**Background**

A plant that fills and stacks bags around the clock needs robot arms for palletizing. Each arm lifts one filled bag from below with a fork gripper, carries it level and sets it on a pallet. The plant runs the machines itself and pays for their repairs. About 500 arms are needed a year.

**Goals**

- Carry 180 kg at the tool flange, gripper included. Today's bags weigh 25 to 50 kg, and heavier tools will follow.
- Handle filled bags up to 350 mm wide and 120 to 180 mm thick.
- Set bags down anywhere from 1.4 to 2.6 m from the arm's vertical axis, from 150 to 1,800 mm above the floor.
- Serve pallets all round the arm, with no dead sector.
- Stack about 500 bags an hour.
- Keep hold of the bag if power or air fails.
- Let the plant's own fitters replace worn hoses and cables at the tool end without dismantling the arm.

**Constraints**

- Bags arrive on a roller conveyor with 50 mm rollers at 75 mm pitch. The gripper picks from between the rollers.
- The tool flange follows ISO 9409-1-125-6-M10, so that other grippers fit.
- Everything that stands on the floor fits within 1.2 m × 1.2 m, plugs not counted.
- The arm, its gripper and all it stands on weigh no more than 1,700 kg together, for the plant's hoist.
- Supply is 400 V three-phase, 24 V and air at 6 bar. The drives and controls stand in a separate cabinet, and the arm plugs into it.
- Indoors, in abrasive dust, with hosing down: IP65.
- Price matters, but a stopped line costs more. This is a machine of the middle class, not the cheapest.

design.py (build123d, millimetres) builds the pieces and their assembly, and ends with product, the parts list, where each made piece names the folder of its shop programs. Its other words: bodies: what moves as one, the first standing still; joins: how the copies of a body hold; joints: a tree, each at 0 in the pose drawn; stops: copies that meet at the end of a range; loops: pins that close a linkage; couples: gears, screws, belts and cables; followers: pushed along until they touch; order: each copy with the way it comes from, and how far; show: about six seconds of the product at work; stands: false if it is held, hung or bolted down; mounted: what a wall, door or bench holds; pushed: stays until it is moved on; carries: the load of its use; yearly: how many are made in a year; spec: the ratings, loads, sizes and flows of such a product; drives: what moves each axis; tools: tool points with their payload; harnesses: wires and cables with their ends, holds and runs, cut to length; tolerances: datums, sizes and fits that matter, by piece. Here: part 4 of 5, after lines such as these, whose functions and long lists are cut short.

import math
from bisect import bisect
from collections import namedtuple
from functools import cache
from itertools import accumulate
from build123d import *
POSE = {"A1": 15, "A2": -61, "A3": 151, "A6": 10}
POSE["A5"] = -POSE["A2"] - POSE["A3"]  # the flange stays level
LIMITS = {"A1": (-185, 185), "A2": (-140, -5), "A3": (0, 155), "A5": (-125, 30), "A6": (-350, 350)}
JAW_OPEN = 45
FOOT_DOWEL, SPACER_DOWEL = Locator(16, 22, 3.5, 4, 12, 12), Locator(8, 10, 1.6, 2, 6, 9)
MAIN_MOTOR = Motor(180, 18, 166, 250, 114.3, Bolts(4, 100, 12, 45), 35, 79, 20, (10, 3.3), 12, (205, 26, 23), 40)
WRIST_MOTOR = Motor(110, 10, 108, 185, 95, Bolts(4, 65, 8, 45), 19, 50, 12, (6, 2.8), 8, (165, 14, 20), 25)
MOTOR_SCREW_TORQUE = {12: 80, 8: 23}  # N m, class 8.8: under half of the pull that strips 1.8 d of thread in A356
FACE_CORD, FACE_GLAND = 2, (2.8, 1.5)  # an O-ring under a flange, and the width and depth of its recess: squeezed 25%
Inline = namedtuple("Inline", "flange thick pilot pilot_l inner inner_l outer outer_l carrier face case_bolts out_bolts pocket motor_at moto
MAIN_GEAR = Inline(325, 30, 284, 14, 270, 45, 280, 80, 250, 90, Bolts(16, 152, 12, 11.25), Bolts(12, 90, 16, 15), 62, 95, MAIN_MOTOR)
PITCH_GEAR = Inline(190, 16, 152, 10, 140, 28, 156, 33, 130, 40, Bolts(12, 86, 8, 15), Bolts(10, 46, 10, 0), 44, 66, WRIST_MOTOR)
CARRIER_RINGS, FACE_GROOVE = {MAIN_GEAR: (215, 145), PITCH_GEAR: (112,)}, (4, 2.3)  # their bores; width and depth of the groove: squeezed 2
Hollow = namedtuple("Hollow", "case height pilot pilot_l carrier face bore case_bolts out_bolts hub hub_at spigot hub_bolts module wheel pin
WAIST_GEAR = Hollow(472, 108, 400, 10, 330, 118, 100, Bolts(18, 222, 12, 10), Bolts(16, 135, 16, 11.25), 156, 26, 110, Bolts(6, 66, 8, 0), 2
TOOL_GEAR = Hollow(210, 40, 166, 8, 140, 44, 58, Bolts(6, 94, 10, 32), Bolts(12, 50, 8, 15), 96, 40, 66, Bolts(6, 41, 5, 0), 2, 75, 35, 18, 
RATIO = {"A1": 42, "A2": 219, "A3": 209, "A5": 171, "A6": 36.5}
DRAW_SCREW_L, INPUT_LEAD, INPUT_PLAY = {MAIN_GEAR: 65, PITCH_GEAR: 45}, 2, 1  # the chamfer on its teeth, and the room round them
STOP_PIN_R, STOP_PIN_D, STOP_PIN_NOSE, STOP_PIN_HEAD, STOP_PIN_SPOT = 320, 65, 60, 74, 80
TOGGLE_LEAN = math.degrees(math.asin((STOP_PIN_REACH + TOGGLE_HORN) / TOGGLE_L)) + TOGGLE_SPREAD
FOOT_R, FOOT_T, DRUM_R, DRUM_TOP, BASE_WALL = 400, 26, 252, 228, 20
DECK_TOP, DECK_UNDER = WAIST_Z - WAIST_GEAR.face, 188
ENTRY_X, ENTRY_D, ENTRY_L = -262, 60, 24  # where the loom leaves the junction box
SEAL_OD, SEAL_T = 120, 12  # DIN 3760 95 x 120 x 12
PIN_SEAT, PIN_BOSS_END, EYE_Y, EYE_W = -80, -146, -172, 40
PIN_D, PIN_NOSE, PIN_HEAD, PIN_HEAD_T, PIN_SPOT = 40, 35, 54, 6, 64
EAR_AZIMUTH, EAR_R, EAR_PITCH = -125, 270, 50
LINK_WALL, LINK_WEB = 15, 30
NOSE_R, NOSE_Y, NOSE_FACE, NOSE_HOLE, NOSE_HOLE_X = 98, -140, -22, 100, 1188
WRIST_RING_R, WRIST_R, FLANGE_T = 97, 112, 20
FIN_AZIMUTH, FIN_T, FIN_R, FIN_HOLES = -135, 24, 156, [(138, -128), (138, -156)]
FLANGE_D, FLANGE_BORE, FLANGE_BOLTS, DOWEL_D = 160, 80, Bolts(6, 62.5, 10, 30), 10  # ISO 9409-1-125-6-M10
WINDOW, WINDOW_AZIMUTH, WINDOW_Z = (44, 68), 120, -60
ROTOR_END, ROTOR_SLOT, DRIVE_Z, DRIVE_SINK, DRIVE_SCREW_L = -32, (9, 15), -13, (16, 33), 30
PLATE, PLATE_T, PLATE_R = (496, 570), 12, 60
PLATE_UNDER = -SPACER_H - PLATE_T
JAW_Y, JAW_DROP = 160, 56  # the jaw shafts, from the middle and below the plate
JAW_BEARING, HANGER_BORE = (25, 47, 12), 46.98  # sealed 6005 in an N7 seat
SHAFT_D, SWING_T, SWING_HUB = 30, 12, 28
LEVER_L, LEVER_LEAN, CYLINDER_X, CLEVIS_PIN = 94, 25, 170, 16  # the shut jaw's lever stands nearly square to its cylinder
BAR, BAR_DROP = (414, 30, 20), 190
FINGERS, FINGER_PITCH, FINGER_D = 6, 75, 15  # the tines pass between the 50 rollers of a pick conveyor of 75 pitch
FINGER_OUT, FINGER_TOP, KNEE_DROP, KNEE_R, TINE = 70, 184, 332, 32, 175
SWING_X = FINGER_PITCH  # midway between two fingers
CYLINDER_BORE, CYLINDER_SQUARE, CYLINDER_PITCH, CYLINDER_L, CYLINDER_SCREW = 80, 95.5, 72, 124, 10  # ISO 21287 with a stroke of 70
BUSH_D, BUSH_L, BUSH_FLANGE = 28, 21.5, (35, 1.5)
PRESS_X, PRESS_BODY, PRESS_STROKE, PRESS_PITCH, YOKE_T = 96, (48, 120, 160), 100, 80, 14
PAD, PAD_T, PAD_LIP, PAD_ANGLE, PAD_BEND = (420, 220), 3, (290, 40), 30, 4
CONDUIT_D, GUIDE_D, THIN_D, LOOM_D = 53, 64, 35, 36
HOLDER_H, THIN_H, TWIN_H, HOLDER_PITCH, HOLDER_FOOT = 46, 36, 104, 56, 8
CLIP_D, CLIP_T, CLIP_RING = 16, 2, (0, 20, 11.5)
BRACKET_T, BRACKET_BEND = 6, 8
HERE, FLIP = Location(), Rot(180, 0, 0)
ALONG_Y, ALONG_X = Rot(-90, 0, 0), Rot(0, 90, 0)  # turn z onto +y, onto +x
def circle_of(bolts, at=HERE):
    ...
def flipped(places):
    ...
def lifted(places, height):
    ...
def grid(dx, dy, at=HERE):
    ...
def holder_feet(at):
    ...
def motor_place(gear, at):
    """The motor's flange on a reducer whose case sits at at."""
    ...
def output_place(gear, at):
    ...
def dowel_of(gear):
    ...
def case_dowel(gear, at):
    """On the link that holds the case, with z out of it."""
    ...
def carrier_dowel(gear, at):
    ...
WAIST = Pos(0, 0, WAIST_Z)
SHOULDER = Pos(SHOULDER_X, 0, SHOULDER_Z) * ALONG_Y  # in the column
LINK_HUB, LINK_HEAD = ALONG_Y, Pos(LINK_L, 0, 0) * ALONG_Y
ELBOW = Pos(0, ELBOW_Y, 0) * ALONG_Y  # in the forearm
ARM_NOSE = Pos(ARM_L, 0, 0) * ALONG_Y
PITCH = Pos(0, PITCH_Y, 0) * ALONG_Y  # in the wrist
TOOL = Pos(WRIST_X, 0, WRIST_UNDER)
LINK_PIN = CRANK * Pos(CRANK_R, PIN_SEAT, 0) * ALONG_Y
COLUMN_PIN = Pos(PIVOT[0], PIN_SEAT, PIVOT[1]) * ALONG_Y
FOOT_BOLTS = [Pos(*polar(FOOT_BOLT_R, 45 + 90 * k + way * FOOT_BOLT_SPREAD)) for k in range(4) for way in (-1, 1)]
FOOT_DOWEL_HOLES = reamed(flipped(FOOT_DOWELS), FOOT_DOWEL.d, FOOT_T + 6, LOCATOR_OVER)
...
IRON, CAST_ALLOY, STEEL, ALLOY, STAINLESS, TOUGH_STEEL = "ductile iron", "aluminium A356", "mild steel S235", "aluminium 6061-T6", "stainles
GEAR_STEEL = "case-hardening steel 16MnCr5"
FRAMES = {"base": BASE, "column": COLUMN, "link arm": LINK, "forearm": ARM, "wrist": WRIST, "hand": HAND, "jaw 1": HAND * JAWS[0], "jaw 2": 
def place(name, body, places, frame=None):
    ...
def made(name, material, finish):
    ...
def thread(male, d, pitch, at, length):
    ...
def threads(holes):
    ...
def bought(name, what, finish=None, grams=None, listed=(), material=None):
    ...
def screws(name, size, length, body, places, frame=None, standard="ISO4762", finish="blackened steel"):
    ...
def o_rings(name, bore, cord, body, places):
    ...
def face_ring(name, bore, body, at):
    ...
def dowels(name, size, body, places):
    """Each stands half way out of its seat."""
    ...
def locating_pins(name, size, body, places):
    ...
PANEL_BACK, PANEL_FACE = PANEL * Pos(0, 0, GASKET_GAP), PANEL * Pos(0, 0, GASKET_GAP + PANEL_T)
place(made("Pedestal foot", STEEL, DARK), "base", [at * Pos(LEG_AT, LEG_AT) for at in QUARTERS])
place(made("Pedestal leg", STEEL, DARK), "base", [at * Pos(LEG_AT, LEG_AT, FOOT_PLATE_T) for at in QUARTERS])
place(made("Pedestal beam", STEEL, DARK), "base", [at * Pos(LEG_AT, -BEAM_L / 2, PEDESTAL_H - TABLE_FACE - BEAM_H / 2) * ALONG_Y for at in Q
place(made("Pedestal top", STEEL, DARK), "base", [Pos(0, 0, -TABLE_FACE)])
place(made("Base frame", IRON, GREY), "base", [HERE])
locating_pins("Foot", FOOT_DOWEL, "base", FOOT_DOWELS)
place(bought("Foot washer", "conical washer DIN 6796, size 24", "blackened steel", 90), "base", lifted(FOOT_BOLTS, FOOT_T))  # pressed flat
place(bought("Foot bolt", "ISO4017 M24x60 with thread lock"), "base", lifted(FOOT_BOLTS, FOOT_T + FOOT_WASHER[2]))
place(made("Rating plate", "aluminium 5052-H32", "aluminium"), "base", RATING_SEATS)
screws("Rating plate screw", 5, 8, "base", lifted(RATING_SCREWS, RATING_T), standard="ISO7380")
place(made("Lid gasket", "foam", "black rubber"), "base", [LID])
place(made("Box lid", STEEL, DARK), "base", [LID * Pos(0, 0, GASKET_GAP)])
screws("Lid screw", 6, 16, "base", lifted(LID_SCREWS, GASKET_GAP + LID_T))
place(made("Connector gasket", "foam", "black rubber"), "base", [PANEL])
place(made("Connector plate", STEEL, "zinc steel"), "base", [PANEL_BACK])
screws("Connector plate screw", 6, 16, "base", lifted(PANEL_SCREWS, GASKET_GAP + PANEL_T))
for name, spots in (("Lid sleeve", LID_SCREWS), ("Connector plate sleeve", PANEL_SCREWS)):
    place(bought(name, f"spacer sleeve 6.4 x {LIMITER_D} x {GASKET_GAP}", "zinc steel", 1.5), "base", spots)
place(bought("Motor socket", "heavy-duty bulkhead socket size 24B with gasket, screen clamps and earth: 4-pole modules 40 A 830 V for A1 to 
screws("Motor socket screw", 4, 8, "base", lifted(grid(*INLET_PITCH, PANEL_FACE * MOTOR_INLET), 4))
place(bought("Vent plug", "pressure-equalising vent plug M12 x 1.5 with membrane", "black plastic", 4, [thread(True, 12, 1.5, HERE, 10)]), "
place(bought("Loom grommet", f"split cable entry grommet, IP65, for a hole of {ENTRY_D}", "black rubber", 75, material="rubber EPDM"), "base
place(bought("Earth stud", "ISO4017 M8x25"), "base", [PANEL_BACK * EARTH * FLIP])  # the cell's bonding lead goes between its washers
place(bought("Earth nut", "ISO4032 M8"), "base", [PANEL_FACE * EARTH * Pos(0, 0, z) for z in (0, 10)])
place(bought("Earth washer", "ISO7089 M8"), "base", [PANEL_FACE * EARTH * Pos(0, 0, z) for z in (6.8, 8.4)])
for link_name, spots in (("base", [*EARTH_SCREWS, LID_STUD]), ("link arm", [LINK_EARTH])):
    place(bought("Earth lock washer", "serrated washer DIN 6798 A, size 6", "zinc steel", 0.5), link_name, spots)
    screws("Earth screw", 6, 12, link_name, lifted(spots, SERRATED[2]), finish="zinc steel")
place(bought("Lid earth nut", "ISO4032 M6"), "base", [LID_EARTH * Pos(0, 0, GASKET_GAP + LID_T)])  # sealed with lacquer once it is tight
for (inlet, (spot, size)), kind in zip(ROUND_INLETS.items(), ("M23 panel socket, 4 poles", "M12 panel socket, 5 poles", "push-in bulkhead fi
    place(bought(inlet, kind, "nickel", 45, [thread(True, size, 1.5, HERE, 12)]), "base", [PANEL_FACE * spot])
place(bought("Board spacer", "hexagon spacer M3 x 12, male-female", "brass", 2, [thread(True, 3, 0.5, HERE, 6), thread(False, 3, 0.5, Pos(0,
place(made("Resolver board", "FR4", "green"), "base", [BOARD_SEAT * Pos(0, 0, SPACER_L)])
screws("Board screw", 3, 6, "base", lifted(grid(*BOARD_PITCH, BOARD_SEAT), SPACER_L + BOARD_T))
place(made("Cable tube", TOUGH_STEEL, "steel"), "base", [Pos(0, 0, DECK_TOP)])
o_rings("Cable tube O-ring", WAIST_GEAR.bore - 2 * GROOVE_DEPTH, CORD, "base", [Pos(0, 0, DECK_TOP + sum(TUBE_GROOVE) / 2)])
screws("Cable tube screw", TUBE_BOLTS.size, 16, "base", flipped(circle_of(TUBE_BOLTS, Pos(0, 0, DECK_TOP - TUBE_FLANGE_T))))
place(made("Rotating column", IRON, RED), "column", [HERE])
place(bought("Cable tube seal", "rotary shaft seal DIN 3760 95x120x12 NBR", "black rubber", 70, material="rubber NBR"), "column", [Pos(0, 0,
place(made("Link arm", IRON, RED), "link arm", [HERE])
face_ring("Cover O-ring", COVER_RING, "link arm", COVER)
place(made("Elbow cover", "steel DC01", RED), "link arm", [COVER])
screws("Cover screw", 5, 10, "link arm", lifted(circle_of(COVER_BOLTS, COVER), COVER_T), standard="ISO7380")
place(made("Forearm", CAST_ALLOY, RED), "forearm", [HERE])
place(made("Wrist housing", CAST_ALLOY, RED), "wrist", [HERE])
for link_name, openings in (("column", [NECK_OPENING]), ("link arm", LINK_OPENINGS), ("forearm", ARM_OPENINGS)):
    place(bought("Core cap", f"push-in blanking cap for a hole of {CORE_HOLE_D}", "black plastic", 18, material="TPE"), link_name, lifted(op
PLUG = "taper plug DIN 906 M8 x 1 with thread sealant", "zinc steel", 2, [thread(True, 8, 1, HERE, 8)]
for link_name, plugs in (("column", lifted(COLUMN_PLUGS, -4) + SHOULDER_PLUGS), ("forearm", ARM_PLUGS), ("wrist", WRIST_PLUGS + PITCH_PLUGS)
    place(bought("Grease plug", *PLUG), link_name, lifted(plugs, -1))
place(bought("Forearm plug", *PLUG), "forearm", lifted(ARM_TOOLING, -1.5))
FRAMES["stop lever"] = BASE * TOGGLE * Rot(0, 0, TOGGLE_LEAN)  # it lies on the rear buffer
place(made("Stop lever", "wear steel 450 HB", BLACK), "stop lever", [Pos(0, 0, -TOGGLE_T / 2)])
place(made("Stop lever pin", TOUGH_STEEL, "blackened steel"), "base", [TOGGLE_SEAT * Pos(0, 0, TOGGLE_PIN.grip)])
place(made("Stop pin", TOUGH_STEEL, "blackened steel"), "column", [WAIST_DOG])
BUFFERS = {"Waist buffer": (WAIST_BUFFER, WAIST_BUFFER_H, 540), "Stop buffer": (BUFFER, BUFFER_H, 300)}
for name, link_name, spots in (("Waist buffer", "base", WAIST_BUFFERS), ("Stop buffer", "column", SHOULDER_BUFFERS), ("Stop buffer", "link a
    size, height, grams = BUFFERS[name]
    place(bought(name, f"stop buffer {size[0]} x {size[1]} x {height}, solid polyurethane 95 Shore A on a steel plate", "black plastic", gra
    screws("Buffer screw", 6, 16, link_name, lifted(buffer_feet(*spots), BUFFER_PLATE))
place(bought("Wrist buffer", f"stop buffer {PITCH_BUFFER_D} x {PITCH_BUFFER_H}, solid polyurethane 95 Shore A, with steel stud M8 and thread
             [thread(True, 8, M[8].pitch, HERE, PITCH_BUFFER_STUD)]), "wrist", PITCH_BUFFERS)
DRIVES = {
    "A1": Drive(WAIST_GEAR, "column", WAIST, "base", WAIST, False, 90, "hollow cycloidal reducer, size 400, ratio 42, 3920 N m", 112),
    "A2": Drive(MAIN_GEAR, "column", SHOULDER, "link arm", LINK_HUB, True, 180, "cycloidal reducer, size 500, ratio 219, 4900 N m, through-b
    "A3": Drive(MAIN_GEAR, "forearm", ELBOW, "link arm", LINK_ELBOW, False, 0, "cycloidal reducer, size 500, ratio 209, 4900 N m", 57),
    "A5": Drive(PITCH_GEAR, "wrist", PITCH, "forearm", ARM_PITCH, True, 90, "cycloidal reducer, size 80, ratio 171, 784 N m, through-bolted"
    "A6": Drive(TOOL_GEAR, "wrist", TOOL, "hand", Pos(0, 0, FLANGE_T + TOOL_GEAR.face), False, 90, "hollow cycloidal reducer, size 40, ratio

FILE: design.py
MOTORS = {MAIN_MOTOR: ("Main motor", "AC servo motor 400 V 6.5 kW, 26 N m rated to 2400 rpm, 70 N m peak, 4000 rpm at most, with shaft seal, resolver and 24 V brake 60 N m", 26),
          WRIST_MOTOR: ("Wrist motor", "AC servo motor 400 V 1.8 kW, 5 N m rated to 3400 rpm, 15 N m peak, 5000 rpm at most, with shaft seal, resolver and 24 V brake 10 N m", 7)}
POWER_PLUG = "M23 power plug, 5 + PE, 630 V 28 A, IP67, with a multi-hole EMC gland for five leads"
CASE_WASHER = (8.4, 21, 8)  # spreads the pull of the A5 case screws over the aluminium
for axis, drive in DRIVES.items():  # a bought unit's mass is shared among its parts by estimate
    gear, host, motor = drive.gear, drive.host, drive.gear.motor
    hollow, flange, rings = isinstance(gear, Hollow), motor_place(gear, drive.at), reducer_rings(gear)
    out, case = circle_of(gear.out_bolts, drive.other_at), circle_of(gear.case_bolts, drive.at)
    input_at = drive.at * Rot(0, 0, gear.azimuth) if hollow else drive.at
    for part, share, finish, listed, body, places, frame in (
            ("case", 0.44, RED if hollow else "blackened steel", case_holes(gear, drive.through), host, [drive.at], None),
            ("carrier", 0.503, "steel", carrier_holes(gear, drive.through), drive.other, [drive.other_at], None),
            ("input gear", 0.023, "steel", input_holes(gear), f"{axis} input" if hollow else f"{axis} rotor", [input_at], host),
            ("main bearing", 0.016, "steel", [], host, [drive.at, drive.at * Pos(0, 0, rings["high"][2] - rings["low"][2])], None),
            ("seal", 0.002, "black rubber", [], host, [drive.at], None)):
        place(bought(f"{axis} reducer {part}", drive.reducer, finish, round(1000 * share * drive.kilograms), threads(listed)), body, places, frame)
    o_rings(f"{axis} O-ring", gear.pilot - 2 * GROOVE_DEPTH, CORD, host, [drive.at * Pos(0, 0, gear.pilot_l / 2)])
    dowels(f"{axis} dowel", dowel_of(gear), host, [case_dowel(gear, drive.at)])
    dowels(f"{axis} dowel", dowel_of(gear), drive.other, [carrier_dowel(gear, drive.other_at)])
    drained, drained_at = (host, drive.at) if drains_by_case(gear, drive.through) else (drive.other, drive.other_at)
    place(bought("Drain plug", *PLUG), drained, lifted([drained_at * drain_port(gear, drive.through)[0]], -DRAIN_SINK[gear]))
    (family, rating, kilograms), insides, turned = MOTORS[motor], motor_insides(motor), flange * Rot(0, 0, drive.sockets)
    for part, share, finish, places in (("housing", 0.22, "#3e4043 paint", [turned]), ("stator", 0.4, "copper", [turned]), ("brake", 0.11, "steel", [turned]), ("resolver", 0.01, "steel", [turned]),
                                        ("bearing", 0.015, "steel", [turned, turned * Pos(0, 0, insides["rear"][2] - insides["front"][2])])):
        place(bought(f"{family} {part}", rating, finish, round(1000 * share * kilograms)), host, places)
    if motor is MAIN_MOTOR:
        mouth = motor_sockets(motor)[0]
        PIECES[f"{family} housing"]["threads"] = [thread(True, PLUG_THREAD[0], 1, mouth, PLUG_THREAD[1] + 3)]
        place(bought("Motor power plug", POWER_PLUG, "nickel", 140, [thread(False, PLUG_THREAD[0], 1, Pos(0, 0, -PLUG_THREAD[1]) * FLIP, PLUG_THREAD[1])]), host, [turned * mouth])
        place(bought("Motor plug insert", POWER_PLUG, "black rubber", 4, material="rubber NBR"), host, [turned * mouth])
    place(bought(f"{family} rotor", rating, "steel", 230 * kilograms, threads(rotor_holes(motor))), f"{axis} rotor", [flange], host)
    face_ring(f"{family} O-ring", motor.spigot, host, flange)
    screws(f"{axis} motor screw", motor.bolts.size, motor.screw_l, host, lifted(circle_of(motor.bolts, flange), motor.plate))
    if hollow:
        wheel_at, pinion_at = input_at * Pos(0, 0, gear.hub_at), flange * Pos(0, 0, -motor.reach - PINION_EXTRA)
        place(made(f"{axis} centre gear", GEAR_STEEL, "steel"), f"{axis} input", [wheel_at], host)
        screws(f"{axis} centre gear screw", gear.hub_bolts.size, 25 if axis == "A1" else 20, f"{axis} input", lifted(circle_of(gear.hub_bolts, wheel_at), gear.web), host)
        place(made(f"{axis} pinion", GEAR_STEEL, "steel"), f"{axis} rotor", [pinion_at], host)
        place(bought(f"{axis} pinion washer", f"large washer ISO 7094, size {motor.end_screw}", "zinc steel", 42 if axis == "A1" else 13), f"{axis} rotor", [pinion_at * FLIP], host)
        screws(f"{axis} pinion screw", motor.end_screw, int(2.5 * motor.end_screw), f"{axis} rotor", [pinion_at * FLIP * Pos(0, 0, 1 + motor.end_screw / 4)], host)
        screws(f"{axis} case screw", gear.case_bolts.size, 70 if axis == "A1" else 45, host, flipped(lifted(case, SCREW_SINK[gear] - gear.height)))
    elif drive.through:
        screws(f"{axis} case screw", gear.case_bolts.size, 120 if axis == "A2" else 90, host, lifted(case, gear.motor_at + (axis == "A5") * CASE_WASHER[2]))
        screws(f"{axis} output screw", gear.out_bolts.size, 140 if axis == "A2" else 75, drive.other, lifted(out, gear.inner_l - SCREW_SINK[gear]))
        for name, bore in zip(("output", "inner output"), CARRIER_RINGS[gear]):
            o_rings(f"{axis} {name} O-ring", bore, CORD, drive.other, lifted([output_place(gear, drive.other_at)], -FACE_GROOVE[1] / 2))
    else:
        screws(f"{axis} case screw", 12, 55, host, flipped(lifted(case, -gear.thick)))
        screws(f"{axis} output screw", 16, 55, drive.other, flipped(lifted(out, -gear.face - LINK_WEB)))
    if gear in DRAW_SCREW_L:
        screws(f"{axis} input gear screw", motor.end_screw, DRAW_SCREW_L[gear], f"{axis} rotor", [draw_screw(gear, drive.at)], host)
place(bought("A5 case washer", "hardened thick washer {} x {} x {}".format(*CASE_WASHER), "blackened steel", 18), "wrist", circle_of(PITCH_GEAR.case_bolts, motor_place(PITCH_GEAR, PITCH)))
screws("A1 output screw", 16, 60, "base", flipped(circle_of(WAIST_GEAR.out_bolts, Pos(0, 0, DECK_UNDER))))
screws("A6 output screw", 8, 25, "hand", lifted(FLANGE_SCREWS, -FLANGE_SINK))
place(made("Tool flange", "steel C45", "steel"), "hand", [HERE])
face_ring("Tool flange O-ring", FLANGE_RING, "hand", Pos(0, 0, FLANGE_T))
place(bought("Tool flange seal", "rotary shaft seal DIN 3760 55x70x8 NBR", "black rubber", 20, material="rubber NBR"), "hand", [Pos(0, 0, FLANGE_SHOULDER[1])])
place(made("Seal sleeve", TOUGH_STEEL, "steel"), "wrist", [SLEEVE])
face_ring("Sleeve O-ring", SLEEVE_SEAT, "wrist", SLEEVE)

BALANCER = f"hydropneumatic counterbalancing cylinder with gas accumulator of 3 l and bearing eyes, pulls 20 to 25 kN, stroke {BALANCER_STROKE}"
SIDEWAYS = Plane(COLUMN).y_dir
BALANCER_EYES = [frame * pin * Pos(0, 0, EYE_Y - PIN_SEAT) for frame, pin in ((COLUMN, COLUMN_PIN), (LINK, LINK_PIN))]
FRAMES["balancer"], BALANCER_SPAN = strut(*BALANCER_EYES, SIDEWAYS)
place(bought("Counterbalancer barrel", BALANCER, BLACK, 33000), "balancer", [HERE])
place(bought("Counterbalancer rod", BALANCER, "chrome", 5000), "balancer rod", [Pos(BALANCER_SPAN, 0, 0)], "balancer")
for link_name, pin in (("column", COLUMN_PIN), ("link arm", LINK_PIN)):
    place(made("Balancer pin", TOUGH_STEEL, "blackened steel"), link_name, [pin])
    place(bought("Balancer washer", "large washer ISO 7094, size 12", "zinc steel", 42), link_name, [pin * PIN_HOLE[0].at])
    screws("Balancer screw", 12, 25, link_name, [pin * PIN_HOLE[0].at * Pos(0, 0, 4)])

# Conduit holders: the piece, its link and its seat
UNION_NAME = "rotary union, one air way, with 5 slip rings 24 V 4 A; the rotor has a lead with an M12 plug"
HOLDERS = {"base": ("Loom holder", "base", BASE_HOLDER), "mast": ("Loom holder", "column", MAST * MAST_SEAT), "horn": ("Loom holder", "column", COLUMN_HOLDER),
           "start": ("Conduit holder", "column", COLUMN_BRACKET * START_SEAT), "spare": ("Loom holder", "column", COLUMN_BRACKET * SPARE_SEAT),
           "hub": ("Conduit holder", "link arm", LINK_HOLDERS[0]), "head": ("Conduit holder", "link arm", LINK_HOLDERS[1]),
           "elbow": ("Conduit holder", "forearm", ARM_BRACKET * ELBOW_SEAT), "upper": ("Twin holder", "forearm", ARM_HOLDERS[0]), "lower": ("Twin guide", "forearm", ARM_HOLDERS[1]),
           "end": ("Conduit holder", "wrist", WRIST_BRACKET * END_SEAT), "thin end": ("Small holder", "wrist", WRIST_BRACKET * THIN_END_SEAT)}
HOLDER_RINGS = {"Loom holder": [(LOOM_D, THIN_H)], "Small holder": [(THIN_D, THIN_H)], "Conduit holder": [(CONDUIT_D, HOLDER_H)], "Twin holder": [(THIN_D, THIN_H), (CONDUIT_D, TWIN_H)],
                "Twin guide": [(THIN_D, THIN_H), (GUIDE_D, TWIN_H)]}
place(made("Loom mast", STEEL, BLACK), "column", [MAST])
screws("Mast screw", 8, 20, "column", lifted(holder_feet(MAST * MAST_FOOT), BRACKET_T))
place(made("Column bracket", STEEL, PALE), "column", [COLUMN_BRACKET])
screws("Column bracket screw", 10, 25, "column", flipped(grid(EAR_PITCH, 0, COLUMN_BRACKET)))
place(made("Forearm bracket", STEEL, PALE), "forearm", [ARM_BRACKET])
screws("Forearm bracket screw", 6, 20, "forearm", lifted(holder_feet(ARM_BRACKET), BRACKET_T))
place(made("Wrist bracket", STEEL, BLACK), "wrist", [WRIST_BRACKET])
screws("Wrist bracket screw", 8, 25, "wrist", flipped(WRIST_BRACKET * Pos(*at) for at in FIN_HOLES))
ON_BRACKETS = ("mast", "start", "spare", "elbow", "end", "thin end")
HOLDER_SCREWS = {key: ("Short holder screw", HOLDER_FOOT + BRACKET_T) if key in ON_BRACKETS else ("Holder screw", 20) for key in HOLDERS}

for key, (kind, link_name, spot) in HOLDERS.items():
    colour = "black plastic" if kind == "Loom holder" else "#8b8c8a plastic"
    bores = " and ".join(f"{bore:g}" for bore, _ in HOLDER_RINGS[kind])
    place(bought(kind, f"hinged conduit clamp with steel sleeves in its foot, bore {bores}", colour, 90 * len(HOLDER_RINGS[kind]), material="PA6-GF30"), link_name, [spot])
    screws(HOLDER_SCREWS[key][0], 6, HOLDER_SCREWS[key][1], link_name, lifted(holder_feet(spot), HOLDER_FOOT))
for link_name, spot in (("column", COLUMN_CLIP), ("forearm", ARM_CLIP)):
    place(bought("Cable clip", f"rubber-lined pipe clip DIN 3016, {CLIP_D} across", "zinc steel", 14), link_name, [spot])
    screws("Clip screw", 6, 12, link_name, [spot * Pos(0, 0, CLIP_T)])
place(bought("Interface box", "interface box with an M12 feed-through, 24 V, and a push-in bulkhead union for 10 mm hose", PALE, 220), "forearm", [ARM_BOX])
screws("Interface box screw", 6, 20, "forearm", lifted(holder_feet(ARM_BOX), HOLDER_FOOT))
place(bought("Rotary union stator", UNION_NAME, "aluminium", 1200), "wrist", [UNION])
place(bought("Rotary union rotor", UNION_NAME, "steel", 1100), "hand", [Rot(0, 0, WINDOW_AZIMUTH)])
screws("Rotary union screw", 5, 16, "wrist", lifted(circle_of(UNION_BOLTS, UNION), 8))

# Gripper
JAW_CYLINDER = f"compact pneumatic cylinder ISO 21287, bore {CYLINDER_BORE}, stroke 70, 6 bar, cushioned, with extended rod, clevis and two reed switches"
PRESS_CYLINDER = "guided pneumatic cylinder, bore 32, stroke 100, 6 bar, with reed switch"
place(made("Gripper spacer", ALLOY, BLACK), "hand", [HERE])
place(bought("Flange dowel", "ISO2338 10x24"), "hand", [DOWEL * Pos(0, 0, -14)])
place(made("Gripper plate", ALLOY, "aluminium"), "hand", [Pos(0, 0, PLATE_UNDER)])
locating_pins("Spacer", SPACER_DOWEL, "hand", SPACER_DOWELS)
screws("Spacer screw", 8, 30, "hand", lifted(SPACER_SCREWS, PLATE_T))
screws("Gripper screw", 10, 150, "hand", flipped(circle_of(FLANGE_BOLTS, Pos(0, 0, PLATE_UNDER))))
screws("Union drive screw", 8, DRIVE_SCREW_L, "hand", [DRIVE_SCREW])
place(made("Bearing hanger", ALLOY, BLACK), "hand", HANGERS)
place(bought("Jaw bearing outer ring", "BEARING 6005"), "hand", HANGERS)
screws("Hanger screw", 8, 30, "hand", lifted((at * screw for at in HANGERS for screw in HANGER_SCREWS), PLATE_T))
place(bought("Valve island", "fieldbus valve island, three bistable 5/2 valves with flow controls, silencers and inlet check valve, 24 V 6 W, 6 bar", BLACK, 1300, threads(UNIT_HOLES)), "hand", [VALVES])
place(bought("Sensor box", "fieldbus input box with six M8 inputs, IP65, 24 V 2 W", "#c4c6c2 plastic", 600, threads(UNIT_HOLES)), "hand", [IO_BOX])
screws("Unit screw", 6, 20, "hand", flipped(lifted(grid(UNIT_PITCH, 0, VALVES) + grid(UNIT_PITCH, 0, IO_BOX), -PLATE_T)))
place(bought("Press cylinder body", PRESS_CYLINDER, "aluminium", 1900, threads(PRESS_HOLES)), "hand", PRESSES)
place(bought("Press cylinder yoke", PRESS_CYLINDER, "steel", 1100, threads(YOKE_HOLES)), "press", PRESSES)
place(bought("Press cylinder switch", PRESS_CYLINDER, "black plastic", 5), "hand", PRESS_SWITCHES.values())
place(bought("Switch lead gland", "GLAND M12"), "hand", SWITCH_GLANDS)
screws("Press cylinder screw", 8, 25, "hand", lifted((screw for at in PRESSES for screw in grid(0, PRESS_PITCH, at)), PLATE_T))
place(made("Press plate", STAINLESS, "stainless steel"), "press", [Pos(0, 0, PLATE_UNDER + YOKE_Z - PAD_T)])
screws("Press plate screw", 8, 16, "press", flipped(lifted(PAD_SCREWS, PLATE_UNDER + YOKE_Z - PAD_T)), standard="ISO7380")
for k in (1, 2):
    jaw = f"jaw {k}"
    FRAMES[f"{jaw} barrel"], span = strut(HAND * JAW_AXES[k - 1] * Pos(CYLINDER_X, -2 * JAW_Y, 0), FRAMES[jaw] * LEVER_PIN, -Plane(FRAMES[jaw]).x_dir)
    place(made("Jaw shaft", "structural steel S355", DARK), jaw, [ACROSS])
    place(made("Swing arm", STEEL, DARK), jaw, [Pos(x - SWING_T / 2, 0, 0) * ACROSS for x in (-SWING_X, SWING_X)])
    place(made("Jaw lever", STEEL, DARK), jaw, [Pos(CYLINDER_X - SWING_T / 2, 0, 0) * Rot(-LEVER_LEAN, 0, 0) * ACROSS])
    place(made("Finger bar", STEEL, DARK), jaw, [Pos(0, FINGER_OUT, -BAR_DROP - BAR[2] / 2)])
    place(made("Finger", "structural steel S355", DARK), jaw, [Pos(x, FINGER_OUT, -FINGER_TOP) for x in FINGER_X])
    place(bought("Jaw bearing inner ring", "BEARING 6005"), jaw, HANGERS[2 * k - 2:2 * k], "hand")
    place(bought("Jaw cylinder barrel", JAW_CYLINDER, "aluminium", 950, threads(CYLINDER_HOLES)), f"{jaw} barrel", [HERE])
    place(made("Cylinder pivot", ALLOY, "aluminium"), f"{jaw} barrel", [HERE])
    place(bought("Pivot bush", f"flanged plain bush {JAW_BEARING[0]} x {BUSH_D} x {BUSH_L}, steel-backed, dry running", "bronze", 18), f"{jaw} barrel", BUSHES)
    screws("Jaw cylinder screw", CYLINDER_SCREW, 75, f"{jaw} barrel", PIVOT_SCREWS)
    place(bought("Jaw cylinder rod", JAW_CYLINDER, "chrome", 800), f"{jaw} rod", [Pos(span, 0, 0)], f"{jaw} barrel")
    place(bought("Clevis pin", "clevis pin 16 x 37 with groove", "zinc steel", 65), f"{jaw} rod", [LEVER_PIN * ALONG_X], jaw)
    place(bought("Clevis clip", "DIN6799 12"), f"{jaw} rod", [LEVER_PIN * ALONG_X * Pos(0, 0, CLIP_Z) * Rot(0, 0, 180)], jaw)
for name, planned in {"Pedestal top": TABLE_HOLES, "Base frame": BASE_HOLES, "Connector plate": PANEL_HOLES}.items():
    PIECES[name]["threads"] = threads(planned)
# Cap screws are of class 12.9, but for the motors'. Thread lock is on those too short to stay tight by stretch, and seals those that lead out of a grease room or the junction box.
for name in ("A1 pinion", "A6 pinion", "A1 centre gear", "A6 centre gear", "A2 output", "A5 output", "A6 output", *(f"{axis} motor" for axis in DRIVES), "Balancer", "Rotary union", "Motor socket", "Cover",
             "Column bracket", "Forearm bracket", "Wrist bracket", "Holder", "Short holder", "Clip", "Interface box", "Hanger", "Unit", "Press cylinder", "Press plate",
             "A5 case", "Cable tube", "Buffer", "Mast", "Spacer", "A2 input gear", "A3 input gear", "A5 input gear", "Union drive"):
    PIECES[f"{name} screw"]["bought"] += " with thread lock"
for axis, drive in DRIVES.items():
    PIECES[f"{axis} motor screw"]["bought"] += f", class 8.8, tightened to {MOTOR_SCREW_TORQUE[drive.gear.motor.bolts.size]} N m"


# ================================================================ order of assembly
UP, DOWN = Vector(0, 0, 1), Vector(0, 0, -1)


def names(name, *numbers):
    return [f"{name}-{k}" for k in numbers or range(1, len(COPIES[name]) + 1)]


def put(copies, way=UP, travel=120):
    return [{"put": copies, "from": way, "travel": travel}]


def fit(name, *numbers, travel=120, way=1):
    """Steps that bring copies in along their own z, one step for each direction."""
    ways = {}
    for copy in names(name, *numbers):
        z = Plane(COPIES[name][int(copy.rpartition("-")[2]) - 1][1]).z_dir * way
        ways.setdefault(tuple(round(v, 7) + 0 for v in z), []).append(copy)
    return [step for z, copies in ways.items() for step in put(copies, z, travel)]


def group(name, first, *steps):
    return [{"group": name, "steps": [{"put": first}, *sum(steps, [])]}]


def reducer_group(axis):
    hollow = isinstance(DRIVES[axis].gear, Hollow)
    parts = [copy for name in COPIES if name.startswith(f"{axis} reducer") and (hollow or not name.endswith("input gear")) for copy in names(name)]
    gearing = fit(f"{axis} centre gear") + fit(f"{axis} centre gear screw") if hollow else []
    return group(f"{axis} reducer", parts, fit(f"{axis} O-ring"), fit("Drain plug", list(DRIVES).index(axis) + 1), gearing)


def motor_copy(axis, part):
    motor = DRIVES[axis].gear.motor
    return f"{MOTORS[motor][0]} {part}-{[key for key, drive in DRIVES.items() if drive.gear.motor is motor].index(axis) + 1}"


def motor_steps(axis):
    name, _, number = motor_copy(axis, "bearing").rpartition("-")
    parts = [motor_copy(axis, part) for part in ("housing", "stator", "brake", "resolver", "rotor")] + names(name, 2 * int(number) - 1, 2 * int(number))
    seal = fit(name.replace("bearing", "O-ring"), int(number))
    if isinstance(DRIVES[axis].gear, Inline):
        return (group(f"{axis} motor", parts, fit(f"{axis} reducer input gear", way=-1), fit(f"{axis} input gear screw"))
                + seal + put([f"@{axis} motor"], SIDEWAYS, 350) + fit(f"{axis} motor screw", travel=320))
    return (group(f"{axis} motor", parts, fit(f"{axis} pinion", way=-1), fit(f"{axis} pinion washer"), fit(f"{axis} pinion screw"))
            + seal + put([f"@{axis} motor"], UP, 550 if axis == "A1" else 280) + fit(f"{axis} motor screw", travel=320))


def plug_steps(k):
    return put(names("Motor power plug", k) + names("Motor plug insert", k), Plane(COPIES["Motor power plug"][k - 1][1]).z_dir, 40)


def jaw_weldment(k):
    frame, fingers = Plane(FRAMES[f"jaw {k}"]), range(FINGERS * (k - 1) + 1, FINGERS * k + 1)
    return group(f"jaw {k}", names("Jaw shaft", k), put(names("Swing arm", 2 * k - 1), -frame.x_dir, 200), put(names("Swing arm", 2 * k), frame.x_dir, 200),
                 put(names("Jaw lever", k), frame.x_dir), put(names("Finger bar", k), -frame.z_dir), put(names("Finger", *fingers), -frame.z_dir))  # a jig holds the tines in line for welding


def clevis_steps(k):
    return fit("Clevis pin", k) + put(names("Clevis clip", k), -Plane(COPIES["Clevis clip"][k - 1][1]).x_dir, 60)


def hanger_steps(k):
    rings = names("Jaw bearing outer ring", k) + names("Jaw bearing inner ring", k)
    return group(f"hanger {k}", names("Bearing hanger", k), put(rings, -Plane(HAND * HANGERS[k - 1]).z_dir))


def holder_number(key):
    return [other for other, row in HOLDERS.items() if row[0] == HOLDERS[key][0]].index(key) + 1


def holder_steps(key, travel=60):
    k = [other for other, row in HOLDER_SCREWS.items() if row == HOLDER_SCREWS[key]].index(key)
    return fit(HOLDERS[key][0], holder_number(key), travel=max(travel, 120)) + fit(HOLDER_SCREWS[key][0], 2 * k + 1, 2 * k + 2, travel=travel)


def buffer_steps(*numbers):
    blocks = [(name, k + 1) for name in BUFFERS for k in range(len(COPIES[name]))]
    return [step for k in numbers for step in fit(*blocks[k - 1], travel=70) + fit("Buffer screw", 2 * k - 1, 2 * k, travel=85)]


def cylinder_steps(k):
    return group(f"cylinder {k}", names("Cylinder pivot", k), fit("Pivot bush", 2 * k - 1, 2 * k),
                 put(names("Jaw cylinder barrel", k) + names("Jaw cylinder rod", k), Plane(FRAMES[f"jaw {k} barrel"]).x_dir), fit("Jaw cylinder screw", *range(4 * k - 3, 4 * k + 1)))


def order():
    along, across, rearward = Plane(HAND).x_dir, Plane(HAND).y_dir, -Plane(BASE).x_dir
    return sum([
        [{"put": names("Pedestal foot")}], put(names("Pedestal leg")), *(put([copy], UP, 150) for copy in names("Pedestal beam")), fit("Pedestal top"), fit("Foot dowel"), fit("Foot sword pin"),
        # Each gear room is filled with grease through its plugs once it is shut.
        *map(reducer_group, DRIVES), group("cable tube", ["Cable tube-1"], fit("Cable tube O-ring", travel=240)), group("mast", ["Loom mast-1"], holder_steps("mast")),
        group("column", ["Rotating column-1"], fit("Cable tube seal", travel=450), fit("Grease plug", 1, 2, 3, 4, travel=450), fit("Stop pin", travel=450), fit("A1 dowel", 1), fit("A2 dowel", 1),
              put(["@A1 reducer"], DOWN), fit("A1 case screw"), put(["@cable tube"], DOWN, 260), fit("Cable tube screw"), fit("Balancer pin", 1, travel=400), buffer_steps(3, 4),
              fit("Column bracket", way=-1, travel=260), fit("Column bracket screw"), holder_steps("horn", 400), put(["@mast"], UP, 320), fit("Mast screw", travel=60)),
        # The base stands on trestles while the column is screwed to it from below.
        group("waist", ["Base frame-1"], fit("Rating plate"), fit("Rating plate screw"), fit("A1 dowel", 2), buffer_steps(1, 2), fit("Stop lever"), fit("Stop lever pin", travel=220),
              put(["@column"], UP, 300), fit("A1 output screw", travel=260)),
        put(["@waist"]), [{"put": [copy], "path": [UP * 70, UP * 70 + ((BASE * at).position - BASE.position)]} for name in ("Foot washer", "Foot bolt") for copy, at in zip(names(name), FOOT_BOLTS)],
        group("connector plate", ["Connector plate-1"], fit("Earth stud"), fit("Earth nut", 1), fit("Earth washer", 1), fit("Earth washer", 2), fit("Earth nut", 2),
              fit("Motor socket"), fit("Motor socket screw"), fit("Vent plug"), *map(fit, ROUND_INLETS)),
        fit("Connector gasket"), fit("Connector plate sleeve"), put(["@connector plate"], Plane(BASE * PANEL).z_dir), fit("Connector plate screw"),
        fit("Earth lock washer", 1, 2, 3, travel=220), fit("Earth screw", 1, 2, 3, travel=220),  # tightened once their ring terminals are on
        [{"put": ["Loom grommet-1"], "path": [rearward * 70, rearward * 70 + UP * 220]}],  # it is split, and closes round the loom
        fit("Board spacer", travel=220), fit("Resolver board", travel=220), fit("Board screw", travel=220),
        motor_steps("A1"),
        group("link arm", ["Link arm-1"], fit("Balancer pin", 2, travel=200), buffer_steps(5, 6), fit("A2 dowel", 2), fit("A3 dowel", 2), fit("A2 output O-ring"), fit("A2 inner output O-ring"),
              put(["@A2 reducer"], SIDEWAYS), fit("A2 output screw", travel=200)),
        put(["@link arm"], -SIDEWAYS, 500), fit("A2 case screw", travel=200), motor_steps("A2"),
        # The counterbalancer goes on with its gas let off, and is charged in place.
        put(["Counterbalancer barrel-1", "Counterbalancer rod-1"], -SIDEWAYS, 90), fit("Balancer washer", travel=60), fit("Balancer screw", travel=60),
        group("forearm", ["Forearm-1"], fit("Grease plug", 5, 6), fit("Forearm plug"), fit("A3 dowel", 1), fit("A5 dowel", 2), put(["@A3 reducer"], -SIDEWAYS, 200), fit("A3 case screw"),
              fit("A5 output O-ring"), put(["@A5 reducer"], SIDEWAYS), fit("A5 output screw"), fit("Forearm bracket"), fit("Forearm bracket screw", travel=260), holder_steps("elbow", 200),
              fit("Interface box", travel=220), fit("Interface box screw", travel=220)),
        put(["@forearm"], SIDEWAYS), fit("A3 output screw", travel=220), fit("Cover O-ring"), fit("Elbow cover"), fit("Cover screw"), motor_steps("A3"),
        group("tool flange", ["Tool flange-1"], fit("A6 dowel", 2), fit("Tool flange seal"), fit("Tool flange O-ring")),
        group("wrist", ["Wrist housing-1"], fit("Grease plug", 7, 8, 9, 10), fit("A5 dowel", 1), fit("A6 dowel", 1), fit("Wrist buffer", travel=40), fit("Sleeve O-ring"), fit("Seal sleeve", travel=160),
              put(["@A6 reducer"], DOWN), fit("A6 case screw"), put(["@tool flange"], DOWN), fit("A6 output screw")),
        put(["@wrist"], SIDEWAYS, 200), fit("A5 case washer"), fit("A5 case screw"), motor_steps("A5"), motor_steps("A6"),
        put(["Rotary union stator-1", "Rotary union rotor-1"], UP, 500), fit("Rotary union screw"),
        group("wrist bracket", ["Wrist bracket-1"], holder_steps("end"), holder_steps("thin end")),
        put(["@wrist bracket"], Plane(WRIST * FIN).x_dir), fit("Wrist bracket screw"),
        holder_steps("base", 220), *map(holder_steps, ("start", "spare", "hub", "head", "upper", "lower")),
        fit("Earth lock washer", 5), fit("Earth screw", 5), fit("Core cap", travel=25), *map(plug_steps, (1, 2, 3)), fit("Cable clip", travel=40), fit("Clip screw", travel=40),
        jaw_weldment(1), jaw_weldment(2), *map(hanger_steps, (1, 2, 3, 4)), cylinder_steps(1), cylinder_steps(2),
        *(group(f"driven jaw {k}", [f"@jaw {k}"], put([f"@cylinder {3 - k}"], along * way),
                put([f"@hanger {2 * k - 1}"], along * -way), put([f"@hanger {2 * k}"], along * way)) for k, way in ((1, -1), (2, 1))),
        group("jaws", ["@driven jaw 1"], put(["@driven jaw 2"], -across, 60), clevis_steps(1), clevis_steps(2)),
        group("spacer", ["Gripper spacer-1"], fit("Flange dowel"), fit("Spacer dowel"), fit("Spacer sword pin")),
        group("gripper", ["Gripper plate-1"], put(["@spacer"]), fit("Spacer screw"), fit("Valve island"), fit("Sensor box"), fit("Unit screw"), fit("Switch lead gland"), put(["@jaws"], DOWN), fit("Hanger screw"),
              *(put(names("Press cylinder body", k) + names("Press cylinder yoke", k) + names("Press cylinder switch", k), DOWN, 420) for k in (1, 2)), fit("Press cylinder screw")),
        put(["@gripper"], DOWN, 170), fit("Gripper screw", travel=560), fit("Union drive screw"),
        fit("Press plate", way=-1, travel=260), fit("Press plate screw", travel=260),
        group("lid", ["Box lid-1"], fit("Earth lock washer", 4), fit("Earth screw", 4), fit("Lid earth nut")), fit("Lid gasket"), fit("Lid sleeve"), put(["@lid"]), fit("Lid screw")], [])


# ================================================================ joints
def hinge(name, on, moves, at, travel=None, **more):
    return {"name": name, "type": "hinge", "on": on, "moves": moves, "at": at.position, "axis": Plane(at).z_dir, **({"range": travel} if travel else {}), **more}


def slide(name, on, moves, at, travel):
    return {**hinge(name, on, moves, at, travel), "type": "slide"}


def travel_of(axis):
    return [limit - POSE[axis] for limit in LIMITS[axis]]


JOINTS = [hinge("A1", "base", "column", BASE * WAIST * Pos(0, 0, -WAIST_GEAR.height / 2), travel_of("A1")),
          hinge("A2", "column", "link arm", COLUMN * SHOULDER, travel_of("A2")),
          hinge("A3", "link arm", "forearm", ARM * ELBOW, travel_of("A3")),
          hinge("A5", "forearm", "wrist", WRIST * PITCH, travel_of("A5")),
          hinge("A6", "wrist", "hand", WRIST * TOOL * Pos(0, 0, -TOOL_GEAR.height / 2), travel_of("A6")),
          hinge("balancer swing", "column", "balancer", BALANCER_EYES[0], [-7, 30]),
          hinge("stop lever", "base", "stop lever", BASE * TOGGLE, [-2 * TOGGLE_LEAN, 0]),
          slide("balancer stroke", "balancer", "balancer rod", FRAMES["balancer"] * Pos(BALANCER_END - 50, 0, 0) * ALONG_X, [balancer_length(a2) - BALANCER_SPAN for a2 in (-90, LIMITS["A2"][1])]),
          slide("press", "hand", "press", HAND * PRESSES[0] * Pos(0, 0, -100) * FLIP, [0, PRESS_STROKE])]
LOOPS = [{"between": ["balancer rod", "link arm"], "at": BALANCER_EYES[1].position, "axis": SIDEWAYS}]
COUPLES = []
LINKS = {"base": "Base frame-1", "column": "Rotating column-1", "link arm": "Link arm-1", "forearm": "Forearm-1", "wrist": "Wrist housing-1", "hand": "Tool flange-1"}
JOINS = [["Cable tube seal-1", "Rotating column-1", "press"], ["Balancer pin-1", "Rotating column-1", "press"], ["Balancer pin-2", "Link arm-1", "press"],
         ["Flange dowel-1", "Gripper spacer-1", "press"], ["Tool flange seal-1", "Tool flange-1", "press"], ["Loom grommet-1", "Base frame-1", "press"],
         ["Stop lever pin-1", "Base frame-1", "press"], ["Stop pin-1", "Rotating column-1", "press"], ["Seal sleeve-1", "Wrist housing-1", "press"],
         *([f"{name} {kind}-1", piece, "press"] for name, piece in (("Foot", "Pedestal top-1"), ("Spacer", "Gripper spacer-1")) for kind in ("dowel", "sword pin")),
         *([copy, LINKS[body], "press"] for axis, drive in DRIVES.items() for copy, body in zip(names(f"{axis} dowel"), (drive.host, drive.other))),
         *([f"Pivot bush-{k}", f"Cylinder pivot-{(k + 1) // 2}", "press"] for k in (1, 2, 3, 4)),
         *([cap, f"{casting}-1", "press"] for cap, casting in zip(names("Core cap"), ("Rotating column", "Link arm", "Link arm", "Forearm", "Forearm")))]
for k in (1, 2, 3, 4):  # the pedestal's seams are MAG fillet welds
    JOINS += [[f"Pedestal leg-{k}", other, "weld"] for other in (f"Pedestal foot-{k}", f"Pedestal beam-{k}", f"Pedestal beam-{k % 4 + 1}", "Pedestal top-1")]
    JOINS += [[f"Pedestal beam-{k}", "Pedestal top-1", "weld"], [f"Jaw bearing outer ring-{k}", f"Bearing hanger-{k}", "press"],
              [f"Jaw bearing inner ring-{k}", f"Jaw shaft-{(k + 1) // 2}", "press"], *([f"Swing arm-{k}", f"{other}-{(k + 1) // 2}", "weld"] for other in ("Jaw shaft", "Finger bar"))]
for k in (1, 2):
    jaw, barrel = f"jaw {k}", FRAMES[f"jaw {k} barrel"]
    JOINTS += [hinge(jaw, "hand", jaw, FRAMES[jaw] * ALONG_X, [-JAW_OPEN, 0]), hinge(f"{jaw} cylinder swing", "hand", f"{jaw} barrel", barrel * ALONG_Y, [-1, 3.5]),
               slide(f"{jaw} cylinder stroke", f"{jaw} barrel", f"{jaw} rod", barrel * Pos(170, 0, 0) * ALONG_X, [jaw_cylinder_length(0) - jaw_cylinder_length(JAW_OPEN), 0])]
    LOOPS.append({"between": [f"{jaw} rod", jaw], "at": (FRAMES[jaw] * LEVER_PIN).position, "axis": Plane(FRAMES[jaw]).x_dir})
    JOINS += [[f"Jaw lever-{k}", f"Jaw shaft-{k}", "weld"], *([finger, f"Finger bar-{k}", "weld"] for finger in names("Finger")[FINGERS * (k - 1):FINGERS * k])]
for axis, drive in DRIVES.items():
    frame, gear = FRAMES[drive.host], drive.gear
    # The input turns with the carrier, as seen from the case.
    unit = {"drive": axis, "ratio": RATIO[axis] * (1 if axis in ("A2", "A6") else -1), "between": [f"{axis} reducer input gear-1", f"{axis} reducer carrier-1"], "unit": True}
    JOINTS.append(hinge(f"{axis} rotor", drive.host, f"{axis} rotor", frame * motor_place(gear, drive.at) * Pos(0, 0, gear.motor.length / 2)))
    if isinstance(gear, Hollow):
        JOINTS.append(hinge(f"{axis} input", drive.host, f"{axis} input", frame * drive.at))
        COUPLES += [{"follows": f"{axis} input", **unit},
                    {"follows": f"{axis} rotor", "drive": f"{axis} input", "ratio": -gear.wheel / gear.pinion, "between": [f"{axis} pinion-1", f"{axis} centre gear-1"]}]
    else:
        COUPLES.append({"follows": f"{axis} rotor", **unit})


def fits(*bores, mesh=None):
    """H7 bores, each by its mouth and diameter. With a spur mesh, the motor's pilot is placed from the reducer's seat and pilot: the centre distance is held to 0.04."""
    sheet = {"general": "ISO 2768-mK", "features": [{"at": (at * Pos(0, 0, -2.5)).position, "d": d, "size": "H7"} for at, d in bores]}
    if mesh:
        gear, at = mesh
        pilot, motor = fits(*drive_bores(gear, at))["features"]
        sheet["features"] += [pilot, {**motor, "position": 0.08}]
        sheet["datums"] = [(at * Pos(0, -gear.pilot / 2 - out, z)).position for out, z in ((6, 0), (0, 4))]
    return sheet


def drive_bores(gear, at):
    return (at * FLIP, gear.pilot), (motor_place(gear, at), gear.motor.spigot)


def located(holes, *bores):
    """The sword pin's hole is placed from the mating face and the round pin's hole: their pitch is held to 0.05 either way."""
    sheet, (first, second) = fits(*bores), (fits((hole.at, hole.ream))["features"][0] for hole in holes)
    sheet["features"] += [first, {**second, "position": 0.1}]
    sheet["datums"] = [(holes[0].at * Pos(0, holes[0].ream / 2 + out, z)).position for out, z in ((6, 0), (0, -4))]
    return sheet

TOLERANCES = {"Base frame": located(FOOT_DOWEL_HOLES, (Pos(0, 0, DRUM_TOP), WAIST_GEAR.carrier), (TOGGLE_SEAT, STOP_PIN_NOSE)),
              "Pedestal top": located(TABLE_DOWEL_HOLES), "Gripper spacer": located(SPACER_DOWEL_HOLES), "Gripper plate": located(PLATE_DOWEL_HOLES),
              "Rotating column": fits(*drive_bores(MAIN_GEAR, SHOULDER), (COLUMN_PIN, PIN_D), (WAIST_DOG, STOP_PIN_D), (Pos(0, 0, COLUMN_TOP), SEAL_OD), mesh=(WAIST_GEAR, WAIST)),
              "Link arm": fits(*((at * Pos(0, 0, face + PILOT_DEPTH), MAIN_GEAR.carrier) for at, face in ((LINK_HUB, HUB_SEAT), (LINK_HEAD, HEAD_SEAT))), (LINK_PIN, PIN_D)),
              "Forearm": fits(*drive_bores(MAIN_GEAR, ELBOW), (ARM_NOSE * Pos(0, 0, NOSE_FACE), PITCH_GEAR.carrier)),
              "Wrist housing": fits(*drive_bores(PITCH_GEAR, PITCH), (SLEEVE, SLEEVE_SEAT), mesh=(TOOL_GEAR, TOOL)),
              "Tool flange": fits((FLIP, FLANGE_BORE), (Pos(0, 0, FLANGE_T + FLANGE_LIP), TOOL_GEAR.carrier), (Pos(0, 0, FLANGE_T - FACE_GLAND[1]), FLANGE_SEAL[0]))}


def pose(a1, a2, a3, a6):
    """A move to these axis angles, with the flange level."""
    return {axis: angle - POSE[axis] for axis, angle in dict(A1=a1, A2=a2, A3=a3, A5=-a2 - a3, A6=a6).items()}


# ================================================================ wiring
# The control cabinet is left out. It holds the fuses and the stop circuit, which takes torque and brake supply away, and feeds these rails:
#   400 V from five servo drives, by the motor socket: A1, A2, A3 17 A (47 A peak) on 4 mm2; A5, A6 4.6 A (14 A peak) on 0.75 mm2
#   24 V from each drive's brake output, 1.2 A at most, on a pair beside the motor's leads
#   24 V 0.3 A by the data socket to the resolver board, which makes 12 V and 3.3 V; its J2 to J6 reach each motor's resolver and thermistor.
#     The cabinet's battery keeps this rail up until the brakes have stopped the arm, and the board saves its turn counts as it falls
#   24 V 0.5 A and CAN by the gripper socket, through the forearm's interface box and over the slip rings to the valve island
#     and the sensor box, which reads six reed switches: each jaw shut and open, and the press plate up and down
#   air at 6 bar by the air inlet, through the interface box and the rotary union to the valve island, and from there to the four cylinders; the two press cylinders share a valve,
#     and the valves stay where they are when power or air fails
#   earth by the motor socket to the base frame, the link arm and each motor, and from the base frame to the earth stud and the lid
# Screens are clamped all round in the metal plugs and in the motor socket; a resolver cable's drain wire also has a pin on the board's ground.
# The loom lies along A1 for 650 mm and is twisted 285 degrees a metre there, so it has no cable over 7 mm across: the main motors are fed by single screened cores,
# which their plugs' glands seal and grip one by one. Every other plug takes one jacket; a wrist motor's cable holds its brake pair.
SIGNAL_COLOURS = ("brown", "blue", "white", "black", "grey", "pink", "green", "yellow", "violet")
MOTOR_CORES = {"U": "brown", "V": "black", "W": "grey", "PE": "green-yellow", "BRAKE+": "red", "BRAKE-": "blue"}
# Size, amps, and the contacts of these cores in a 5 + PE servo insert. PE is the contact that is bonded to the shell: third in the M23, last in the M17.
MOTOR_PLUGS = {MAIN_MOTOR: ("M23", 17, ("1", "2", "6", "PE", "4", "5")), WRIST_MOTOR: ("M17", 4.6, ("1", "2", "3", "PE", "4", "5"))}
BUS_PINS = ((1, "SCREEN", "grey", 0), (2, "24V", "red", 0.5), (3, "0V", "black", 0.5), (4, "CAN_H", "white", 0.05), (5, "CAN_L", "blue", 0.05))  # M12 A-coded, CiA 303-1
BUS_PLUG, BUS_CABLE = "M12 5", "5x0.34 screened robot cable, two twisted pairs and a drain wire"
DATA_CABLE = "4x0.34 screened robot cable, twisted pairs"
EARTH_WIRE = "4 mm2 green-yellow flex"
CONDUIT, THIN_CONDUIT = "grey conduit 40", "grey conduit 26"
BY_LABEL = "by cable length and label"
ON_WASHER = Pos(0, 0, SERRATED[2])


def resolver_nets(axis):
    """Each winding has a twisted pair of its own, and so has the thermistor."""
    return ["EXC_P", "EXC_N", f"{axis}_SIN_P", f"{axis}_SIN_N", f"{axis}_COS_P", f"{axis}_COS_N", f"{axis}_TEMP", "GND"]


def end(copy, by, at, **more):
    return {"on": copy, "by": by, "at": at.position, "out": Plane(at).z_dir, "row": Plane(at).x_dir, **more}


def panel_end(copy, by, at, **more):
    return end("Connector plate-1", by, BASE * PANEL_FACE * at * Pos(0, 0, -12) * FLIP, drawn=copy, fitted_in_place=True, **more)


def earth_ring(copy, size, at):
    """A ring terminal under a screw's head or a nut; the wire leaves along x."""
    plane = Plane(at)
    return {"on": copy, "by": f"ring M{size}", "at": plane.origin, "out": plane.x_dir, "row": plane.z_dir}


def hold(copy, at):
    return {"by": copy, "at": at.position, "along": Plane(at).x_dir}


def held(key, ring=-1):
    kind, link, at = HOLDERS[key]
    return hold(f"{kind}-{holder_number(key)}", FRAMES[link] * at * Pos(0, 0, HOLDER_RINGS[kind][ring][1]))


def run(start, length, finish, frame=HERE, *points, cover=None):
    via = [start, length, *((frame * Pos(point)).position for point in points), finish]
    return {"via": via, "cover": cover} if cover else via


def cable(kind, start, finish, nets, amps=0.05):
    return {"kind": kind, "from": start, "to": finish, "cores": [[net, str(1 + k), str(1 + k), SIGNAL_COLOURS[k], amps if k < 2 else 0.05] for k, net in enumerate(nets)]}


def bus(start, finish):
    return {"kind": BUS_CABLE, "from": start, "to": finish, "cores": [[f"TOOL_{net}", str(pin), str(pin), colour, amps] for pin, net, colour, amps in BUS_PINS]}


def switch_cable(signal):
    """M8 with three poles, IEC 60947-5-2."""
    return {"kind": "3x0.14 robot cable", "from": "a", "to": "b",
            "cores": [[net, pin, pin, colour, 0.05] for pin, net, colour in (("1", "TOOL_24V", "brown"), ("3", "TOOL_0V", "blue"), ("4", signal.upper(), "black"))]}


def hose(start, finish, d):
    return {"kind": f"black PU hose {d}x{d * 0.7:.0f}", "d": d, "from": start, "to": finish}


def motor_leads(axis, k):
    """The cables and the loose wires to a motor's plug. In the motor socket the phases and earths come first, motor by motor, and then the brakes."""
    motor, between = DRIVES[axis].gear.motor, {"from": "motors", "to": f"{axis} power"}
    _, amps, contacts = MOTOR_PLUGS[motor]
    poles = [*(4 * k + n for n in (1, 2, 3, 4)), *(4 * len(DRIVES) + 2 * k + n for n in (1, 2))]
    cores = [[net if net == "PE" else f"{axis}_{net}", str(pole), contact, colour, load]
             for (net, colour), pole, contact, load in zip(MOTOR_CORES.items(), poles, contacts, (amps, amps, amps, 0, 1.2, 1.2))]
    if motor is WRIST_MOTOR:
        return [{"kind": "6x0.75 PTFE screened robot cable", **between, "cores": cores}], []
    phases = [{"kind": "1x4 PTFE screened robot cable", **between, "cores": [core]} for core in cores[:3]]
    return [*phases, {"kind": "2x0.75 robot cable", **between, "cores": cores[4:]}], [["PE", f"motors.{poles[3]}", f"{axis} power.{contacts[3]}", EARTH_WIRE]]


def arm_harness():
    ends = {"motors": panel_end("Motor socket-1", "heavy-duty 32", MOTOR_INLET, amps=40), "earth": earth_ring("Earth screw-1", 6, BASE * EARTH_SCREWS[0] * ON_WASHER * Rot(0, 0, -100)),
            "link earth": earth_ring("Earth screw-5", 6, LINK * LINK_EARTH * ON_WASHER),
            "tool": panel_end("Gripper socket-1", BUS_PLUG, ROUND_INLETS["Gripper socket"][0]),
            "air": end("Air inlet-1", "fitting", BASE * PANEL_FACE * ROUND_INLETS["Air inlet"][0] * Pos(0, 0, -12) * FLIP),
            "box bus": end("Interface box-1", BUS_PLUG, ARM * ARM_BOX * ARM_BOX_INLETS[0]), "box air": end("Interface box-1", "fitting", ARM * ARM_BOX * ARM_BOX_INLETS[1])}
    cables = [bus("tool", "box bus"), hose("air", "box air", 10)]
    wires = [["PE", "motors.31", "earth.1", EARTH_WIRE], ["PE", "motors.32", "link earth.1", EARTH_WIRE]]
    for k, (axis, drive) in enumerate(DRIVES.items()):
        plug, flange = MOTOR_PLUGS[drive.gear.motor][0], FRAMES[drive.host] * motor_place(drive.gear, drive.at) * Rot(0, 0, drive.sockets)
        for name, poles, mouth in zip(("power", "resolver"), (6, 9), motor_sockets(drive.gear.motor)):
            ends[f"{axis} {name}"] = end(motor_copy(axis, "housing"), f"{plug} {poles}", flange * mouth, keyed=BY_LABEL)
        if drive.gear.motor is MAIN_MOTOR:
            ends[f"{axis} power"].update(drawn=f"Motor power plug-{k + 1}", at=(flange * motor_sockets(MAIN_MOTOR)[0] * Pos(0, 0, PLUG_L)).position)
        ends[f"{axis} board"] = {"board": "Resolver board-1", "ref": f"J{k + 2}", "keyed": BY_LABEL}
        leads, earth = motor_leads(axis, k)
        cables += [*leads, cable("9x0.14 screened robot cable, four twisted pairs and a drain wire", f"{axis} board", f"{axis} resolver", [*resolver_nets(axis), "GND"])]
        wires += earth
    holds = {**{key: held(key) for key in ("base", "mast", "horn", "start", "hub", "head", "elbow", "thin end")}, "thin upper": held("upper", 0), "thin lower": held("lower", 0),
             "entry": hold("Loom grommet-1", BASE * ENTRY * Pos(ENTRY_L / 2, 0, 0)),
             "column clip": hold("Cable clip-1", COLUMN * COLUMN_CLIP * Pos(CLIP_RING)), "arm clip": hold("Cable clip-2", ARM * ARM_CLIP * Pos(CLIP_RING))}
    runs = [run("motors", 182, "base"), run("motors", 140, "earth"), run("tool", 200, "base"), run("air", 200, "base"),
            *(run(f"{axis} board", length, "base") for axis, length in zip(DRIVES, (170, 150, 130, 110, 90))),
            run("base", 84, "entry"), run("entry", 965, "mast", BASE, (-110, -22, 50), (-18, -3, 62), (0, 0, 130), (0, 0, 450), cover="braid"),
            run("mast", 640, "horn", COLUMN, (-25, -5, 880), (-100, -22, 915), (-185, -41, 850), cover="braid"),
            run("horn", 465, "A1 power", COLUMN, (-255, -30, 445), (-335, 10, 545), cover="braid"), run("horn", 372, "A1 resolver", COLUMN, (-245, -40, 462), (-295, -20, 555)),
            run("horn", 378, "column clip", COLUMN, (-230, 30, 435), (-225, 140, 425), cover="braid"),
            run("column clip", 440, "A2 power", COLUMN, (-20, 290, 470), (60, 300, 610), cover="braid"), run("column clip", 480, "A2 resolver", COLUMN, (-30, 290, 490), (50, 300, 660)),
            run("horn", 535, "start", COLUMN, (-250, -55, 420), (-345, -140, 385), (-340, -255, 385), cover="braid"),
            run("start", 835, "hub", COLUMN, (30, -410, 430), (270, -440, 590), cover=CONDUIT), run("hub", 953, "head", cover=CONDUIT), run("hub", 105, "link earth"),
            run("head", 700, "elbow", LINK, (1200, -490, 25), (1260, -510, -50), (1170, -400, -110), cover=CONDUIT),
            run("elbow", 335, "box bus", ARM, (430, -240, -20), (360, -175, -75)), run("elbow", 345, "box air", ARM, (430, -250, -20), (355, -195, -65)),
            run("elbow", 350, "arm clip", ARM, (490, -200, -45), cover="grey braid"),
            run("arm clip", 490, "A3 power", ARM, (470, 100, -50), (320, 150, 20), cover="braid"), run("arm clip", 475, "A3 resolver", ARM, (470, 100, -70), (320, 150, -30)),
            run("elbow", 252, "thin upper", cover="braid"), run("thin upper", 422, "thin lower", cover=THIN_CONDUIT),
            run("thin lower", 432, "thin end", WRIST, (-15, -195, 20), (30, -205, -95), cover=THIN_CONDUIT),
            *(run("thin end", length, f"A5 {name}", WRIST, (150, -50, -86), (156, 50, -70), (130, 98, -76), (70, 110, -80)) for name, length in (("power", 425), ("resolver", 450))),
            *(run("thin end", length, f"A6 {name}", WRIST, (160, -30, -86)) for name, length in (("power", 265), ("resolver", 250)))]
    return {"name": "Arm", "after": "Clip screw-2", "ends": ends, "holds": holds, "runs": runs, "cables": cables, "wires": wires}
